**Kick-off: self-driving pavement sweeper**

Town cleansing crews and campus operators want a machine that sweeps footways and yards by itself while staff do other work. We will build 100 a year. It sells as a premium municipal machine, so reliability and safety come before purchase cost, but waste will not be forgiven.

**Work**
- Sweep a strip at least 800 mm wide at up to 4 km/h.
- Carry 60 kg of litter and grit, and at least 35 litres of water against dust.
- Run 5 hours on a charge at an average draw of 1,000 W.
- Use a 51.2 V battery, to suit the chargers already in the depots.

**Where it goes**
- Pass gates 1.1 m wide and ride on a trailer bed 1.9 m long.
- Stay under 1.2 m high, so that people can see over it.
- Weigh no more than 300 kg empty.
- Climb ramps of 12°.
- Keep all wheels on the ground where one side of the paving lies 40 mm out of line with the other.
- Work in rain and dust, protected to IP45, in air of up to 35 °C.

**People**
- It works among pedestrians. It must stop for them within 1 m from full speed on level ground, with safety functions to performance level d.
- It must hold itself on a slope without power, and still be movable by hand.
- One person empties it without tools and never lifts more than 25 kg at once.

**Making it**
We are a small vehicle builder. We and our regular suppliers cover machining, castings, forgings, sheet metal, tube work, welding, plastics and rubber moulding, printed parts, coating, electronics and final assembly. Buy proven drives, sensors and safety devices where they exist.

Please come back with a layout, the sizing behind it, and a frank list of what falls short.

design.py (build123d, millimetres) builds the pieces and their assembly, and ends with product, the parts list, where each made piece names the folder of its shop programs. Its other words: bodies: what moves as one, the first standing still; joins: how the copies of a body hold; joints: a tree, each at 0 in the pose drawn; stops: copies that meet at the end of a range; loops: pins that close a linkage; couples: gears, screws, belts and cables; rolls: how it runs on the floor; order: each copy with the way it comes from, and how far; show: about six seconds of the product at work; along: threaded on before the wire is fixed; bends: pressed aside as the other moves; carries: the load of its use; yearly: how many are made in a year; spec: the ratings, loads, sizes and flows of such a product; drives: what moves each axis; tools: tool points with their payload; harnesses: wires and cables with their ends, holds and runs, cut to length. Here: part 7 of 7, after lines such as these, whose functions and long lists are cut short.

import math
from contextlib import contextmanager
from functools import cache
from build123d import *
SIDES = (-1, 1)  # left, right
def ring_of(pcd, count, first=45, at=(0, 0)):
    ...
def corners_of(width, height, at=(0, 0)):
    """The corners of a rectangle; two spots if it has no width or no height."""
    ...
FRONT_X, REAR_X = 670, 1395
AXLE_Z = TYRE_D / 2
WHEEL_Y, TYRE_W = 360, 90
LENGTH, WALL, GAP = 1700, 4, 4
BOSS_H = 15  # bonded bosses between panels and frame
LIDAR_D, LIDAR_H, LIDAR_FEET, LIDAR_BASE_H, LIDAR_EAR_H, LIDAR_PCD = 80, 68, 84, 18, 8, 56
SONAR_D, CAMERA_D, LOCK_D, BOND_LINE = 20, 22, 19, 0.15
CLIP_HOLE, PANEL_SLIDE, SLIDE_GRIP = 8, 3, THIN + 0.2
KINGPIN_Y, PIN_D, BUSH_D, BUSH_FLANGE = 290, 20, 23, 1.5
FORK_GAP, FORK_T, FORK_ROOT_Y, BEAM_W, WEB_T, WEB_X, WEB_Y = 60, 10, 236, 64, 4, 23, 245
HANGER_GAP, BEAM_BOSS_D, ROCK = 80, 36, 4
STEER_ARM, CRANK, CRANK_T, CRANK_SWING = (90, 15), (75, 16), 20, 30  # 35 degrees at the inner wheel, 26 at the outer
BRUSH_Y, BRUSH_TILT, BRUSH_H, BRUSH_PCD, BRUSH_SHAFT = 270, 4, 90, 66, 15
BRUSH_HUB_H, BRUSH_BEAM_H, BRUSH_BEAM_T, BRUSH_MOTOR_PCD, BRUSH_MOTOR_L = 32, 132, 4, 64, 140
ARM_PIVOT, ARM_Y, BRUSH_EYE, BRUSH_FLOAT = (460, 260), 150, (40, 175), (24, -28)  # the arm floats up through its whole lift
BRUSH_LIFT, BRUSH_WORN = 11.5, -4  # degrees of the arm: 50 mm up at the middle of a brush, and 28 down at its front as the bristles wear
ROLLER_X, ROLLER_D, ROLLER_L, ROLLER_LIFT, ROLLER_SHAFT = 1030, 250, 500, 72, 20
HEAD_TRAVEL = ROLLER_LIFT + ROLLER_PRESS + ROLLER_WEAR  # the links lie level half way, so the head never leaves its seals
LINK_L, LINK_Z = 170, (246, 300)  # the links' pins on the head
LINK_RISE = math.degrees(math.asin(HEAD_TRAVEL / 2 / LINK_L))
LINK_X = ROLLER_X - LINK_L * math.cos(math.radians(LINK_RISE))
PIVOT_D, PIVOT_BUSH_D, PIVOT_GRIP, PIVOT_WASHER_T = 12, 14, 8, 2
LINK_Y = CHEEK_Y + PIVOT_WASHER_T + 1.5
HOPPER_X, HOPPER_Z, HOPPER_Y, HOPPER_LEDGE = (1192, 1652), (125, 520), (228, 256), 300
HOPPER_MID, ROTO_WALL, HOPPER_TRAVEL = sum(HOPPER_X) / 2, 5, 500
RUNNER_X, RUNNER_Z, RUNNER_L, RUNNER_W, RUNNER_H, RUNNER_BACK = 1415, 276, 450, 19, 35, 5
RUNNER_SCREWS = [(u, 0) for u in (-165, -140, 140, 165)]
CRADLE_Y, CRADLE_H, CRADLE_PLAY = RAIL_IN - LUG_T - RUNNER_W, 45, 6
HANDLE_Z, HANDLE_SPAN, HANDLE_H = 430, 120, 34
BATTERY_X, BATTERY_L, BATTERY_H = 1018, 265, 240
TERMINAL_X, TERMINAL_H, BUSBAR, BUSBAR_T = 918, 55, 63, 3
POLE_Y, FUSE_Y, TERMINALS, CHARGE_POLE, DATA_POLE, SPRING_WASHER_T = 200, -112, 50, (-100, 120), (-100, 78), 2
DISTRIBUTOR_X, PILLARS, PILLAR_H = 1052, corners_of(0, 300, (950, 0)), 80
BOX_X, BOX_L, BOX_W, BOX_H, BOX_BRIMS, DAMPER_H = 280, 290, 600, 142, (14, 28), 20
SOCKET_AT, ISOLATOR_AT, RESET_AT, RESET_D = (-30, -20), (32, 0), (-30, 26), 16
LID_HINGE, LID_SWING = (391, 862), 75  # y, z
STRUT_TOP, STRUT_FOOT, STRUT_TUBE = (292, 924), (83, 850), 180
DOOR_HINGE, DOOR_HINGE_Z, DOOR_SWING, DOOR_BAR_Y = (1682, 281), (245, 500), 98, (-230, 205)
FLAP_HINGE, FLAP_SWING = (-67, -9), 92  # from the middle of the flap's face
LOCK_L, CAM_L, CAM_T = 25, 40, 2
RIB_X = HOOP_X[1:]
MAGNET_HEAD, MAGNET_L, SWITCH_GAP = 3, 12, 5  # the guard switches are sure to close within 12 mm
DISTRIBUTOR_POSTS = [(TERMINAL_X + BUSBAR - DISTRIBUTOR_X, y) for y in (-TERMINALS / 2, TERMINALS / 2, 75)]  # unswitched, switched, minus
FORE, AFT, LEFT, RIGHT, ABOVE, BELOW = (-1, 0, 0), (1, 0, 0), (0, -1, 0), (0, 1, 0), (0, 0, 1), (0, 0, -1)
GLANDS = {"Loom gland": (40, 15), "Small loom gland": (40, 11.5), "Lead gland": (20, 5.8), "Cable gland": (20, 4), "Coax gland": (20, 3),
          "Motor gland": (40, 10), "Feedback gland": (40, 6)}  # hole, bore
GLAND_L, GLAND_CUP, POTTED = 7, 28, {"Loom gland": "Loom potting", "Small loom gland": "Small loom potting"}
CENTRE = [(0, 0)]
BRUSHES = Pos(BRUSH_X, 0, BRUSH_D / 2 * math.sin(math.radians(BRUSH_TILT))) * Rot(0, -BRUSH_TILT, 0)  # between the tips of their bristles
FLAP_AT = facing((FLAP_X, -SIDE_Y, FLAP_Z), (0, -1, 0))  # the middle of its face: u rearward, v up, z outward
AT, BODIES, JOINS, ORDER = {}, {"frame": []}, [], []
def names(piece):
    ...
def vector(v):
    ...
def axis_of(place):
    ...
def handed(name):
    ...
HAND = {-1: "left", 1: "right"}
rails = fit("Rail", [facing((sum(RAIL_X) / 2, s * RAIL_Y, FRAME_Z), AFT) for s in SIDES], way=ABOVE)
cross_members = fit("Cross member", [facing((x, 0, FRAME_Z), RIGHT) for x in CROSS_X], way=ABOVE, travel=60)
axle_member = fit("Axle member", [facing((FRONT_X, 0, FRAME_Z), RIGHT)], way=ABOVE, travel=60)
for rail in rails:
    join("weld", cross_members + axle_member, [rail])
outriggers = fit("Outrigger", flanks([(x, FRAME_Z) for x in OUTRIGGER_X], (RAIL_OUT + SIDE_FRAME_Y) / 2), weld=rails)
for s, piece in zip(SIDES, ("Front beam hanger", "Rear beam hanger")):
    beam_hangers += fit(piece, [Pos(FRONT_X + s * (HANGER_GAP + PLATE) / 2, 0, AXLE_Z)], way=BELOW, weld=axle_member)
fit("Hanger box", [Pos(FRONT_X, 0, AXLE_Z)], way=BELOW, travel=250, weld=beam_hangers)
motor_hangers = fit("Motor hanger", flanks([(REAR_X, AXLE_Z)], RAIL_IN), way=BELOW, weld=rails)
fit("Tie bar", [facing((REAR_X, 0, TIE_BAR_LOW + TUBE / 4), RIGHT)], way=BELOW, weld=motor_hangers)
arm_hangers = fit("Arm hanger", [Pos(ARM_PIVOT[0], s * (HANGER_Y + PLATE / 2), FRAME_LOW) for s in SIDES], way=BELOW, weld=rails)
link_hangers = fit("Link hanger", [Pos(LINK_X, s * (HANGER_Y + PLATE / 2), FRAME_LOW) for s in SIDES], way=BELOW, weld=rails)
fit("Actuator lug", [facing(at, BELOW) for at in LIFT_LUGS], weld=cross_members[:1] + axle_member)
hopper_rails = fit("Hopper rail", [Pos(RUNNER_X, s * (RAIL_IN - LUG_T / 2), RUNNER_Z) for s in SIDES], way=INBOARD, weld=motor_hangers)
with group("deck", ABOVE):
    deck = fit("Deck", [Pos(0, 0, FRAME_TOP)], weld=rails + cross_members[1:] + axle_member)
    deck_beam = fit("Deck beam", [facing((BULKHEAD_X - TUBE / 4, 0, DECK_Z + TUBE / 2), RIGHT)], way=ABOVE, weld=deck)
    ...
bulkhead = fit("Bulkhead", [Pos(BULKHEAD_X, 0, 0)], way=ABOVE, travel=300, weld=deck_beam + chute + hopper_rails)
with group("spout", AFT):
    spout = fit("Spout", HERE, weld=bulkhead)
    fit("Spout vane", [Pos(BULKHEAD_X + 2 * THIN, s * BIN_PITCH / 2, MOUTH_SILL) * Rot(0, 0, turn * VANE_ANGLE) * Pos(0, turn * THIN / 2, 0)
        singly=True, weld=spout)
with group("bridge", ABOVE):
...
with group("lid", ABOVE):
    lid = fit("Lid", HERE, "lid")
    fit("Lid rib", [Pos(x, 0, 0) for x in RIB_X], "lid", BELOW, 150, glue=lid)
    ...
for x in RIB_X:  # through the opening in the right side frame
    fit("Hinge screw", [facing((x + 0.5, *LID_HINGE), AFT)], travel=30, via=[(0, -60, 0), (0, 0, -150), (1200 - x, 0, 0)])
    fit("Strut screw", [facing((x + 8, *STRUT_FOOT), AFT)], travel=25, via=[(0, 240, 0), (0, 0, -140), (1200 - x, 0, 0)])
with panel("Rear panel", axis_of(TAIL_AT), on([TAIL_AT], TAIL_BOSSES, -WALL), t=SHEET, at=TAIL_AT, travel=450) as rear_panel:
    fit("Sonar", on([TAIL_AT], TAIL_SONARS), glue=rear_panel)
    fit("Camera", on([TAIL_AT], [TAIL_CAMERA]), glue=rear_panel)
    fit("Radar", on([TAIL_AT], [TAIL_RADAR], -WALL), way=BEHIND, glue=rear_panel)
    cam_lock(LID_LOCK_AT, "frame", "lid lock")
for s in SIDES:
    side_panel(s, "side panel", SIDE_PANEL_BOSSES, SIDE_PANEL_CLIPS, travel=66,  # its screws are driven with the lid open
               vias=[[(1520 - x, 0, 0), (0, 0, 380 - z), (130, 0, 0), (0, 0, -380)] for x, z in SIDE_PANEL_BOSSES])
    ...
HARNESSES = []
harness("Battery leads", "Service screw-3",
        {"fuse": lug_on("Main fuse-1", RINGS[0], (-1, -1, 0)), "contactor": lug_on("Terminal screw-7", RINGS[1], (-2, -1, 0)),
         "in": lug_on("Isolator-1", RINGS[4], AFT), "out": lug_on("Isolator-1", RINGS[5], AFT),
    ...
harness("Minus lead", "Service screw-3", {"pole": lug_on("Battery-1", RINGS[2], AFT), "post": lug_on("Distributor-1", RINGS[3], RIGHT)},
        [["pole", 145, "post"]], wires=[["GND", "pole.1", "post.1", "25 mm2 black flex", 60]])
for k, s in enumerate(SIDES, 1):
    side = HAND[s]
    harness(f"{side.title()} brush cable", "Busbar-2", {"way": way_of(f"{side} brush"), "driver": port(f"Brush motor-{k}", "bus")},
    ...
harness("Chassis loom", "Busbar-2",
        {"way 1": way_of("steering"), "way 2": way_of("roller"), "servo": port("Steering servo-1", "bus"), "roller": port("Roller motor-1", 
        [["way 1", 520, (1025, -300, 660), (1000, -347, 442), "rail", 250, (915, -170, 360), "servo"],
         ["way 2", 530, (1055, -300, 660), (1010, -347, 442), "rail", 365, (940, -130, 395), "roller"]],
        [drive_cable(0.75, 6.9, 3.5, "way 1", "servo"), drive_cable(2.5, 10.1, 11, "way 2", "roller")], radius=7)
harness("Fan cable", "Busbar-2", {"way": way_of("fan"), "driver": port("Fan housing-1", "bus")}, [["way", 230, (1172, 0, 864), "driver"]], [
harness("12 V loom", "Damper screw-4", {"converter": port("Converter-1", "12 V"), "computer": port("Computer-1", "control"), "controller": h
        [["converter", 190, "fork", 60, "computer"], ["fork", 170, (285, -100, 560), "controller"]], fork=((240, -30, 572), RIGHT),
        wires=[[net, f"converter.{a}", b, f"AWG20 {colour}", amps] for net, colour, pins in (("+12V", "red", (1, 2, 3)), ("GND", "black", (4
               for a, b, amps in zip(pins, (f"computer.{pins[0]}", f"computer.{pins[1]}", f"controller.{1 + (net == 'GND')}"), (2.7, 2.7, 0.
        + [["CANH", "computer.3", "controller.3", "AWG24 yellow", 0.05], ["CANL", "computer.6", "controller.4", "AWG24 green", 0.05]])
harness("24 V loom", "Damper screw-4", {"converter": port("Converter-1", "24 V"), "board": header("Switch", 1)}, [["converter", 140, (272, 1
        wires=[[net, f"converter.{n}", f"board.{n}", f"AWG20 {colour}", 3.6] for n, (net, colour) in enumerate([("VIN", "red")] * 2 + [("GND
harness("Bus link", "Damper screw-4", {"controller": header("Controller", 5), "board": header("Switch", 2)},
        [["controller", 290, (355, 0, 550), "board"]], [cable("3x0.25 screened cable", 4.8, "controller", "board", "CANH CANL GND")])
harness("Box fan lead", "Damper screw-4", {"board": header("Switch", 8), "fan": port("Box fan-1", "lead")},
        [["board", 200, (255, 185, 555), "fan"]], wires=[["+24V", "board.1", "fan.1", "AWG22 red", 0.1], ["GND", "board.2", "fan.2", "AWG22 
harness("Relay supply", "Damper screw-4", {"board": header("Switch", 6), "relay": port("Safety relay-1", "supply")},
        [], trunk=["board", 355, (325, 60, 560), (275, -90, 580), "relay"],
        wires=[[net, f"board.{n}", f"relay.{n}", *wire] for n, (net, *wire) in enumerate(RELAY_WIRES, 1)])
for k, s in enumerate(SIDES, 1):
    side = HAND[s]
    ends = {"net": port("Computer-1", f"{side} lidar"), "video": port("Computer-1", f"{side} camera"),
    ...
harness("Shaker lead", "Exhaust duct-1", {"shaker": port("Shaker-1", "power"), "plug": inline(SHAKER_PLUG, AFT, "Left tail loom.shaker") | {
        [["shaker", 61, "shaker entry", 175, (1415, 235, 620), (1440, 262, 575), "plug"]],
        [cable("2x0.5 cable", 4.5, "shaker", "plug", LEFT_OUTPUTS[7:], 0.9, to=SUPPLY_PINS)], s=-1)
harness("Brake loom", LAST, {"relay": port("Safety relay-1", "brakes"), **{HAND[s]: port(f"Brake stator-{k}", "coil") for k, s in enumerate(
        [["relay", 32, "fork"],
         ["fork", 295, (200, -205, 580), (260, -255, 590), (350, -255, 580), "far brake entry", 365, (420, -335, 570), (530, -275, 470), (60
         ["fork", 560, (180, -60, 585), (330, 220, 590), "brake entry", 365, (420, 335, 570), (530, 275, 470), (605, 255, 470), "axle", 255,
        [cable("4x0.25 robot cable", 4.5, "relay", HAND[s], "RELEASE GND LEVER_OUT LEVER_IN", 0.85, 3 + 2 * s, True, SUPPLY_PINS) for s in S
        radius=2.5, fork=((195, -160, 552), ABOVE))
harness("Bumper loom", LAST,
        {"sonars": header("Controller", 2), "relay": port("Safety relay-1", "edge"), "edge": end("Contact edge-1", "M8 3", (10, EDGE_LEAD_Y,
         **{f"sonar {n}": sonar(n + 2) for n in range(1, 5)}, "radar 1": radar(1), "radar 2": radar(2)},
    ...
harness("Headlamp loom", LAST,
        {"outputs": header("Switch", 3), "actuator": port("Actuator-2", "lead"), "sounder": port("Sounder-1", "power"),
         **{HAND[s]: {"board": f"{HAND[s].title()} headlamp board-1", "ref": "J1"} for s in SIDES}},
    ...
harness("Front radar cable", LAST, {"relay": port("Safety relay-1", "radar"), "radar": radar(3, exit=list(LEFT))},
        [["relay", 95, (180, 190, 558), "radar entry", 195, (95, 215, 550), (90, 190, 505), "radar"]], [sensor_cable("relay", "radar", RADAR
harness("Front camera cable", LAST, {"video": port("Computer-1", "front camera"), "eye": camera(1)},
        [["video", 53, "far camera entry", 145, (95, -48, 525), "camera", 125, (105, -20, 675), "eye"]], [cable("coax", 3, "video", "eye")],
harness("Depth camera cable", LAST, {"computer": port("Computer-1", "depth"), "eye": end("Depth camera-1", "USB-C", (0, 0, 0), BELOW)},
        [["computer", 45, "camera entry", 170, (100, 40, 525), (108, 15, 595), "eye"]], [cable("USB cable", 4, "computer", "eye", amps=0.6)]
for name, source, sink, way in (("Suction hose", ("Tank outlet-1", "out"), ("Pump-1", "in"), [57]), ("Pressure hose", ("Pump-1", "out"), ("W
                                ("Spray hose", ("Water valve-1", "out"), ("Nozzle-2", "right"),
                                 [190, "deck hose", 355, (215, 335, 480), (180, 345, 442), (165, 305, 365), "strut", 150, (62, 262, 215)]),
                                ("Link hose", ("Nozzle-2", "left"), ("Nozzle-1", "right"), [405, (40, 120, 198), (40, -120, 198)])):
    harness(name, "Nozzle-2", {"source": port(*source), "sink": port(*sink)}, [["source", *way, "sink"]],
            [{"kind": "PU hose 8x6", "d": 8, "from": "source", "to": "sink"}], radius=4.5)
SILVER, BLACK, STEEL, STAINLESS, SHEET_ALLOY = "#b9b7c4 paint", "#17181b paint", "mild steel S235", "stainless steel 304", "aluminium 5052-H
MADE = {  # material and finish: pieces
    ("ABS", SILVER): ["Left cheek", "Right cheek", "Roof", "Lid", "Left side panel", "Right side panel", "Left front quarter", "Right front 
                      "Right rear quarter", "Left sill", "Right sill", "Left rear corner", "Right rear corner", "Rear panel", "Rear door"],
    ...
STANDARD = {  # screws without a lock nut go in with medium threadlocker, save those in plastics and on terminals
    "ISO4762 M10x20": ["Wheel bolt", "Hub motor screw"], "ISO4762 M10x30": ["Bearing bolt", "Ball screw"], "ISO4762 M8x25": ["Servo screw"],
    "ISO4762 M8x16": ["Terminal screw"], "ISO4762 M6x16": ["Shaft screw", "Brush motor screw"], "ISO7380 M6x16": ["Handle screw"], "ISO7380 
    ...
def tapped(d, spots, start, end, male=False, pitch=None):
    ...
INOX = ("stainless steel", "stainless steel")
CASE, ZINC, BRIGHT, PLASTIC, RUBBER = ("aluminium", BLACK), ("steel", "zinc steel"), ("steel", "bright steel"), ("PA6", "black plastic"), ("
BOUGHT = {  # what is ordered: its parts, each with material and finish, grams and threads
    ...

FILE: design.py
    "stainless wing screw DIN316 M5 x 16": {"Filter screw": (INOX, 8, tapped(5, CENTRE, 0, -16, True))},
    "stainless shoulder screw 12 x 8, M10": {"Pivot screw": (INOX, 31, tapped(10, CENTRE, -PIVOT_GRIP, -PIVOT_GRIP - 16, True))},
    "stainless shoulder screw 8 x 20, M6": {"Clevis screw": (INOX, 16, tapped(6, CENTRE, -20, -31, True))},
    "stainless shoulder screw 8 x 2.2, M6": {"Sliding screw": (INOX, 8, tapped(6, CENTRE, -SLIDE_GRIP, -SLIDE_GRIP - 11, True))},
    "shoulder screw 6 x 8, M5, grade 12.9, zinc flake": {"Strut screw": (ZINC, 5.5, tapped(5, CENTRE, -8, -15, True))},
    "stainless shoulder screw 6 x 4, M5": {"Hinge screw": (INOX, 4.5, tapped(5, CENTRE, -4, -11, True))},
    "large or penny washer M6, 25 x 1.5, zinc steel": {"Shaft washer": (ZINC, 5.4)},
    "heavy hardened washer M16, 32 x 6": {"Stub washer": (ZINC, 27)},
    "hardened washer M10, 10.2 x 20 x 2, 45 HRC, zinc flake": {"Pivot washer": (ZINC, 3.6)},
    "conical spring washer DIN6796 M8, 18 x 2": {"Terminal washer": (ZINC, 3)},
    "heavy washer DIN7349 M12, 30 x 6": {"Pin washer": (ZINC, 27)},
    "stainless washer M6, 25 x 1.5": {"Handle washer": (INOX, 5.4)},
    "large or penny washer ISO7093 M4, 12 x 1, zinc steel": {"Cam washer": (ZINC, 0.8)},
    "aluminium round spacer M5 x 20, plain, outside 10": {"Lidar spacer": (("aluminium", "aluminium"), 3)},
    "aluminium round spacer M5 x 8, plain, outside 10": {"Fan spacer": (("aluminium", "aluminium"), 1.2)},
    "aluminium round spacer M4 x 8, plain, outside 8": {"Cover spacer": (("aluminium", "aluminium"), 0.8)},
    "male-female hexagon standoff M6 x 80 + 10, 10 across flats, steel": {
        "Pillar": (ZINC, 53, tapped(6, CENTRE, 0, -10, True) + tapped(6, CENTRE, PILLAR_H, PILLAR_H - 12))},
    "nylon socket button screw M6 x 12": {"Pillar screw": (PLASTIC, 0.6, tapped(6, CENTRE, 0, -12, True))},
    "thin panel nut M12x1, hexagon 17, 4 thick, brass": {"Switch nut": (("brass", "nickel"), 4.5, tapped(12, CENTRE, 0, 4, pitch=1))},
    "thin panel nut M16x1, hexagon 19, 3 thick, brass": {"Reset nut": (("brass", "nickel"), 3, tapped(RESET_D, CENTRE, 0, 3, pitch=1))},
    "thin panel nut M19x1, hexagon 22, 3 thick, brass": {"Lock nut": (("brass", "nickel"), 3.5, tapped(LOCK_D, CENTRE, 0, 3, pitch=1))},
    "thin panel nut M22x1.5, hexagon 27, 3 thick, brass": {"Stop nut": (("brass", "nickel"), 6.5, tapped(22, CENTRE, 0, 3, pitch=1.5))},
    "thin panel nut M30x1.5, hexagon 36, 5 thick, brass": {"Service nut": (("brass", "nickel"), 17, tapped(30, CENTRE, 0, 5, pitch=1.5))},
    "bonding boss M6 x 15 on a 28 mm base, stainless": {"Panel boss": (INOX, 16, tapped(6, CENTRE, -BOSS_H, -2))},
    "bonding snap stud for an 8 mm hole, 15 high, nylon": {"Panel clip": (PLASTIC, 2.5)},
    "rubber buffer 25 x 20 with M6 stud": {"Beam buffer": (RUBBER, 22, tapped(6, CENTRE, 0, -FORK_T, True))},
    "rubber buffer mount 20 x 20 M6, stud 18 mm and tapped hole": {"Damper": (RUBBER, 20, tapped(6, CENTRE, 0, -18, True) + tapped(6, CENTRE, DAMPER_H, DAMPER_H - 6))},
    "self-adhesive rubber bumper 20 x 20": {"Lid rest": (RUBBER, 7)},
    "self-adhesive EPDM foam block 80 x 17 x 28": {"Door buffer": (("foam", "black rubber"), 8)},
    "telescopic ball runner 19 x 35, 450 long, stroke 500, 60 kg each, stainless, with wipers and end stops": {
        "Runner base": (INOX, 740, tapped(6, RUNNER_SCREWS, 0, RUNNER_BACK)), "Runner middle": (INOX, 420), "Runner carriage": (INOX, 740, tapped(6, RUNNER_SCREWS, 0, RUNNER_BACK))},
    "rubber grommet for a 40 mm hole in 2 mm sheet": {"Grommet": (RUBBER, 5)},
    "rubber grommet for a 20 mm hole in 2 mm sheet": {"Small grommet": (RUBBER, 2)},
    **{f"split rubber cable gland IP65 for a {hole} mm hole in 2 mm sheet, {'with a potting cup, bore' if kind in POTTED else 'insert'} {bore}":
       {kind: (("rubber EPDM", "black rubber"), round(hole ** 2 / 80))} for kind, (hole, bore) in GLANDS.items()},
    "gas spring with eyes 6/15, stroke 150, 100 N": {"Strut tube": (("steel", BLACK), 100), "Strut rod": (("steel", "chrome"), 50)},
    "weatherproof quarter-turn cam lock 19 x 25, cam 40": {
        "Lock barrel": (("zinc", "chrome"), 32, tapped(LOCK_D, CENTRE, 0, -LOCK_L, True, 1)),
        "Lock plug": (("zinc", "chrome"), 22, tapped(4, CENTRE, -LOCK_L - CAM_T, 9 - LOCK_L)), "Lock cam": (ZINC, 12)},
    "bow handle 120 mm, two M6 inserts": {"Hopper handle": (PLASTIC, 55, tapped(6, corners_of(HANDLE_SPAN, 0), 0, 14))},
    "lithium iron phosphate battery 51.2 V 100 Ah, IP65, with management on CAN, protection, thermistors, a drive interlock contact and a fused charge port switched by a pilot; "
    "M12 8-pole: CAN 4 and 5, interlock 6 and 7": {
        "Battery": (("steel", "#2b3f66 paint"), 50000, tapped(8, corners_of(0, 2 * POLE_Y, (TERMINAL_X - BATTERY_X, 0)), TERMINAL_H, TERMINAL_H - 18))},
    "fuse 80 A 80 V in a bolt-down holder": {"Main fuse": (PLASTIC, 160, tapped(8, corners_of(0, TERMINALS), TERMINAL_H, TERMINAL_H - 18))},
    "contactor 80 V 150 A, 24 V coil, with precharge and mirror contact": {"Contactor": (PLASTIC, 450, tapped(8, corners_of(0, TERMINALS), TERMINAL_H, TERMINAL_H - 18))},
    "flexible tinned copper braid 35 mm2, sleeved, two M8 holes at 63": {"Pole link": (("copper", "tin"), 35)},
    "fused power distributor 60 V 100 A, IP65, eight ways with CAN hub and its 120 ohm terminator; M12 to CiA 303-1, safe torque off on pin 2": {
        "Distributor": (CASE, 1700, tapped(8, DISTRIBUTOR_POSTS, TERMINAL_H, TERMINAL_H - 18))},
    "battery isolator switch 60 V 150 A, IP65": {"Isolator": (("PA6", "red plastic"), 220, tapped(8, corners_of(0, 34), -44, -26) + tapped(30, CENTRE, -3, 14, True, 1.5))},
    "touch-proof charging socket 60 V 25 A, 2 + 2 pilot contacts, IP67, with lead": {"Charge socket": (PLASTIC, 90, tapped(30, CENTRE, -3, 18, True, 1.5))},
    "key switch 16 mm, 24 V, spring return, IP65, with lead": {"Reset switch": (("zinc", "chrome"), 40, tapped(RESET_D, CENTRE, -3, 14, True, 1))},
    "servo drive 48 V 20 A, 60 A peak, IP65, CANopen Safety, with SSI encoder input, safe torque off, safe brake output and safe input for a release switch": {
        "Traction drive": (CASE, 450)},
    "navigation computer 12 V 40 W, sealed, to 70 C, with inertial unit, and modem and satellite receiver on a jack each": {"Computer": (CASE, 1600)},
    "DC-DC converter 48 V to 24 V 8 A and 12 V 6 A, to 70 C": {"Converter": (("aluminium", "aluminium"), 600)},
    "configurable two-channel safety relay 24 V 3 W, contacts 8 A, to 55 C, with contact edge, radar, brake release, reset and feedback inputs and CANopen Safety": {
        "Safety relay": (("PA6", "yellow plastic"), 300)},
    "lidar 360 degrees, 12 V 8 W, Ethernet, IP67": {"Lidar body": (("aluminium", "#d8d8e0 paint"), 300, tapped(4, ring_of(LIDAR_PCD, 4), 0, 9)),
                                                   "Lidar window": (("PC", "#101114 plastic"), 150), "Lidar cap": (("aluminium", "#d8d8e0 paint"), 120)},
    "fisheye camera 1.5 W, power over coax, IP67": {"Camera": (CASE, 35)},
    "stereo depth camera 5 V 3 W, USB, IP65": {"Depth camera": (CASE, 90, tapped(4, corners_of(60, 0), 0, 9))},
    "ultrasonic sensor 12 V 0.3 W, RS-485, IP67; M8: supply 1 and 3, A 2, B 4": {"Sonar": (PLASTIC, 20)},
    "safety radar sensor 24 V 1.5 W, PL d, field 120 degrees by 4 m, 0.1 s, IP67, adhesive; M8: supply 1 and 3, bus 2 and 4": {"Radar": (PLASTIC, 90)},
    "warning sounder 24 V 3 W, 75 to 95 dB, IP67": {"Sounder": (PLASTIC, 90)},
    "snap-in filter fan 24 V 2 W, 30 m3/h through both mats, IP55, for an 82 mm square hole, with lead": {"Box fan": (PLASTIC, 170)},
    "snap-in outlet filter with mat, IP55, for an 82 mm square hole": {"Box outlet": (PLASTIC, 70)},
    "satellite and mobile aerial, IP67, adhesive, two elements on an SMA jack each": {"Aerial": (PLASTIC, 70)},
    "safety contact edge 26 x 574, adhesive, 8k2": {"Contact edge": (RUBBER, 170)},
    "coded magnetic safety switch M12, 24 V, two channels, on within 12 mm, IP67, with lead": {"Guard switch": (("PA6", "yellow plastic"), 20, tapped(12, CENTRE, 0, 45, True, 1))},
    "coded magnet M12 for a safety switch": {"Guard magnet": (("PA6", "yellow plastic"), 6, tapped(12, CENTRE, 0, -MAGNET_L, True, 1))},
    "emergency stop button IP67 with M12 socket, 22 mm, mushroom head 40, 2 NC": {
        "Stop button": (PLASTIC, 40, tapped(22, CENTRE, 0, -15, True, 1.5)),
        "Stop head": (("PA6", "#a8182c plastic"), 15)},
    "diaphragm pump 24 V 20 W, 3 bar, IP65, with pressure switch": {"Pump": (PLASTIC, 650)},
    "solenoid water valve 24 V 5 W, IP65, normally shut": {"Water valve": (PLASTIC, 180)},
    "spray nozzle M8, 0.2 l/min, with tee for 8 mm hose": {"Nozzle": (("brass", "brass"), 45, tapped(8, CENTRE, 0, -10, True))},
    "push-in blanking plug for a hose fitting": {"Blanking plug": (PLASTIC, 1)},
    "spin-weld tank outlet with strainer and dry-run reed switch IP67, for 8 mm hose": {"Tank outlet": (("HDPE", "white plastic"), 60)},
    "vented push-in tank cap 48 mm, with hose coupling and float valve": {"Tank cap": (("rubber EPDM", "blue plastic"), 70)},
}
PIECES = {name: {"folder": name.lower().replace(" ", "_"), "material": material, "finish": finish} for (material, finish), kinds in MADE.items() for name in kinds}
PIECES |= {name: {"bought": size} for size, kinds in STANDARD.items() for name in kinds}
PIECES |= {name: {"bought": size, "finish": "zinc steel"} for size, kinds in STANDARD.items() if size.startswith(("ISO4762", "ISO7380", "ISO4026")) for name in kinds}
PIECES |= {name: {"bought": unit, "material": material, "finish": finish, "grams": grams, **({"threads": threads[0]} if threads else {})}
           for unit, parts in BOUGHT.items() for name, ((material, finish), grams, *threads) in parts.items()}
PIECES["Belt"]["flexible"] = True
PIECES["Trim screw"]["finish"] = "blackened steel"  # black zinc-nickel


def joint(name, carrier, at, axis, travel=None, body=None, kind="hinge", **more):
    return {"name": name, "type": kind, "on": carrier, "moves": body or name, "at": vector(at),
            "axis": vector(Vector(axis).normalized()), **({"range": travel} if travel else {}), **more}


def spindle(name, carrier, place, **more):
    return joint(name, carrier, place.position, axis_of(place), **more)

def loop(first, second, at, axis):
    return {"between": [first, second], "at": vector(at), "axis": list(axis)}


def drive(name, fixed, moving, number, rated, peak, speed, **more):
    return {"joint": name, "by": [f"{fixed}-{number}", f"{moving}-{number}"], "rated": rated, "peak": peak, "speed": speed, **more}


ROLLER_DROP, ROLLER_WORN = (round(LINK_RISE + math.degrees(math.asin((drop - HEAD_TRAVEL / 2) / LINK_L)), 2) for drop in (ROLLER_LIFT, HEAD_TRAVEL))
WHEELS = [f"{HAND[s]} {end} wheel" for s in SIDES for end in ("front", "rear")]
STAGES = [("left runner", "frame", -1, "base"), ("right runner", "frame", 1, "base"), ("hopper", "left runner", -1, "carriage")]  # the middle members run out first
JOINTS = [
    joint("beam", "frame", (FRONT_X, 0, AXLE_Z), AFT, [-ROCK, ROCK], holds_by="load"),
    joint("steering", "beam", CRANK_AT.position, ABOVE, [-CRANK_SWING, CRANK_SWING], "crank"),
    joint("brush lift", "frame", (ARM_PIVOT[0], 0, ARM_PIVOT[1]), RIGHT, [BRUSH_WORN, BRUSH_LIFT], "brush arm"),
    joint("roller lift", "frame", (LINK_X, 0, LINK_ROOTS[1][1]), RIGHT, [0, ROLLER_WORN], "lift shaft"),
    joint("head", "lift shaft", (ROLLER_X, 0, LINK_Z[1]), RIGHT),
    spindle("roller", "head", ROLLER_AT),
    joint("roller rotor", "head", ROLLER_MOTOR_AT.position, RIGHT),
    spindle("fan", "frame", FAN_AT),
    spindle("lid lock", "frame", LID_LOCK_AT, travel=[0, 90], holds_by=["Lock barrel-2", "Lock plug-2"]),
    joint("lid", "frame", (RIB_X[0], *LID_HINGE), FORE, [0, LID_SWING], after={"lid lock": 90}),  # its gas struts hold it open
    joint("door", "frame", (*DOOR_HINGE, DOOR_HINGE_Z[0]), ABOVE, [0, DOOR_SWING], after={"door lock": 90}),
    spindle("door lock", "door", DOOR_LOCK_AT, travel=[0, 90], holds_by=["Lock barrel-1", "Lock plug-1"]),
    *[joint(name, carrier, (RUNNER_X, s * CRADLE_Y, RUNNER_Z), AFT, [0, HOPPER_TRAVEL / 2], kind="slide",
            after={"door lock": 90, "door": DOOR_SWING, **{earlier: HOPPER_TRAVEL / 2 for earlier, *_ in STAGES[:k]}}) for k, (name, carrier, s, _) in enumerate(STAGES)],
    joint("flap", "frame", (FLAP_AT * Pos(FLAP_HINGE[0], 0, FLAP_HINGE[1])).position, BELOW, [0, FLAP_SWING]),  # two magnets hold it shut
]
LOOPS = []
for s in SIDES:
    side = HAND[s]
    JOINTS += [
        joint(f"{side} knuckle", "beam", (FRONT_X, s * KINGPIN_Y, AXLE_Z), ABOVE),
        joint(f"{side} tie rod", "crank", BALLS[s][0], ABOVE),  # both its ends are balls, which work in one plane
        joint(f"{side} front wheel", f"{side} knuckle", (FRONT_X, s * WHEEL_Y, AXLE_Z), LEFT),
        joint(f"{side} rear wheel", "frame", (REAR_X, s * WHEEL_Y, AXLE_Z), LEFT),
        spindle(f"{side} brush", "brush arm", BRUSHES * Pos(0, s * BRUSH_Y, BRUSH_BEAM_H)),
        joint(f"{side} lower link", "frame", (LINK_X, s * LINK_Y, LINK_ROOTS[0][1]), RIGHT),
    ]
    LOOPS += [loop(f"{side} tie rod", f"{side} knuckle", BALLS[s][1], ABOVE), loop(f"{side} lower link", "head", (ROLLER_X, s * LINK_Y, LINK_Z[0]), RIGHT)]
for (name, (root, eye)), lifted in zip(LIFTS.items(), ("lift shaft", "brush arm")):
    JOINTS += [joint(f"{name} actuator", "frame", root, RIGHT), joint(f"{name} actuator rod", f"{name} actuator", eye, eye - root, kind="slide")]
    LOOPS += [loop(f"{name} actuator rod", lifted, eye, RIGHT)]  # a pin that the weight keeps at the end of its slot
for name, x in STRUTS.items():
    JOINTS += [joint(name, "lid", (x, *STRUT_TOP), AFT), joint(f"{name} rod", name, (x, *STRUT_FOOT), STRUT_WAY, kind="slide")]
    LOOPS += [loop(f"{name} rod", "frame", (x, *STRUT_FOOT), AFT)]

product = {
    "name": "Self-driving pavement sweeper",
    "yearly": 100,
    "pieces": PIECES,
    "bodies": BODIES,
    "joins": JOINS,
    "joints": JOINTS,
    "loops": LOOPS,
    "stops": [{"joint": "beam", "at": s * ROCK, "between": [buffer, "Hanger box-1"]} for s, buffer in zip(SIDES, names("Beam buffer"))]
    + [{"joint": "lid", "at": 0, "between": ["Lid rib-1", "Lid rest-1"]}, {"joint": "lid", "at": LID_SWING, "between": ["Strut rod-1", "Strut tube-1"]},
       {"joint": "flap", "at": 0, "between": ["Charge flap-1", "Service box-1"]}]
    + [{"joint": name, "at": at, "between": [names(f"Runner {member}")[s > 0] for member in ("middle", rail)]} for name, _, s, rail in STAGES for at in (0, HOPPER_TRAVEL / 2)],
    "couples": [{"follows": "roller rotor", "drive": "roller", "between": ["Motor pulley-1", "Roller pulley-1"], "belt": "Belt-1"}],
    "bends": [["Throat seal-1", "Hood-1"], ["Throat seal-2", "Throat plate-1"], ["Mouth gasket-1", "Hopper-1"]],
    "rolls": {"along": list(FORE), "wheels": [[wheel, tyre] for wheel, tyre in zip(WHEELS, names("Tyre"))]},
    "drives": [  # the front wheels have brakes, but no drives; the brake of a lift is its self-locking screw
        *[drive(name, "Hub motor stator", "Hub motor rotor", k + 1, 75, 180, 516, brake=True) for k, name in enumerate(handed("rear wheel"))],
        *[drive(name, "Brush motor", "Brush shaft", k + 1, 7, 14, 720) for k, name in enumerate(handed("brush"))],
        drive("steering", "Steering servo", "Servo shaft", 1, 60, 120, 30),
        drive("brush lift", "Actuator", "Actuator rod", 2, 118, 118, 4.3, brake=True, by=["Actuator-2", "Long actuator rod-1"]),  # 750 N on its shortest lever, 158 mm
        drive("roller lift", "Actuator", "Actuator rod", 1, 78, 78, 7.8, brake=True),  # 750 N on its shortest lever, 105 mm
        drive("roller", "Roller motor", "Roller motor shaft", 1, 6, 15, 4800),
        drive("fan", "Fan housing", "Fan impeller", 1, 1.5, 3, 18000),
    ],
    "tools": [{"on": "Hopper-1", "at": [sum(HOPPER_X) / 2, 0, HOPPER_LEDGE], "payload_kg": 60}],
    "carries": [{"on": ["Hopper-1"], "newtons": 600}, {"on": ["Tank-1"], "newtons": 400}],
    "order": ORDER,
    "harnesses": HARNESSES,
    "show": [
        {"move": {"roller lift": ROLLER_DROP, "left brush": -360, "right brush": 360, "roller": 720, "fan": -1080}, "seconds": 1, "steady": True},
        {"move": {"roll": 700, "left brush": -1260, "right brush": 1260, "roller": 2520, "fan": -3780}, "seconds": 2.5, "steady": True},
        {"move": {"steering": CRANK_SWING, "brush lift": BRUSH_LIFT, "roller lift": 0, "lid lock": 90, "door lock": 90}, "seconds": 1},
        {"move": {"steering": 0, "lid": LID_SWING, "door": DOOR_SWING, "flap": 90}, "seconds": 1},
        {"move": {name: HOPPER_TRAVEL / 2 for name, *_ in STAGES}, "seconds": 1},
    ],
    # The IP number is that of the units outside and under the deck, and of the electronics box with its gasket, glands and filters;
    # the body, with its open seams, is a rain screen, which deck and rear wheelhouses shut against the spray of the tyres
    "spec": {"size": [LENGTH, None, None], "grams": 300000, "volts": 51.2, "watts": 1000, "ip": 45, "run_hours": 5},
}
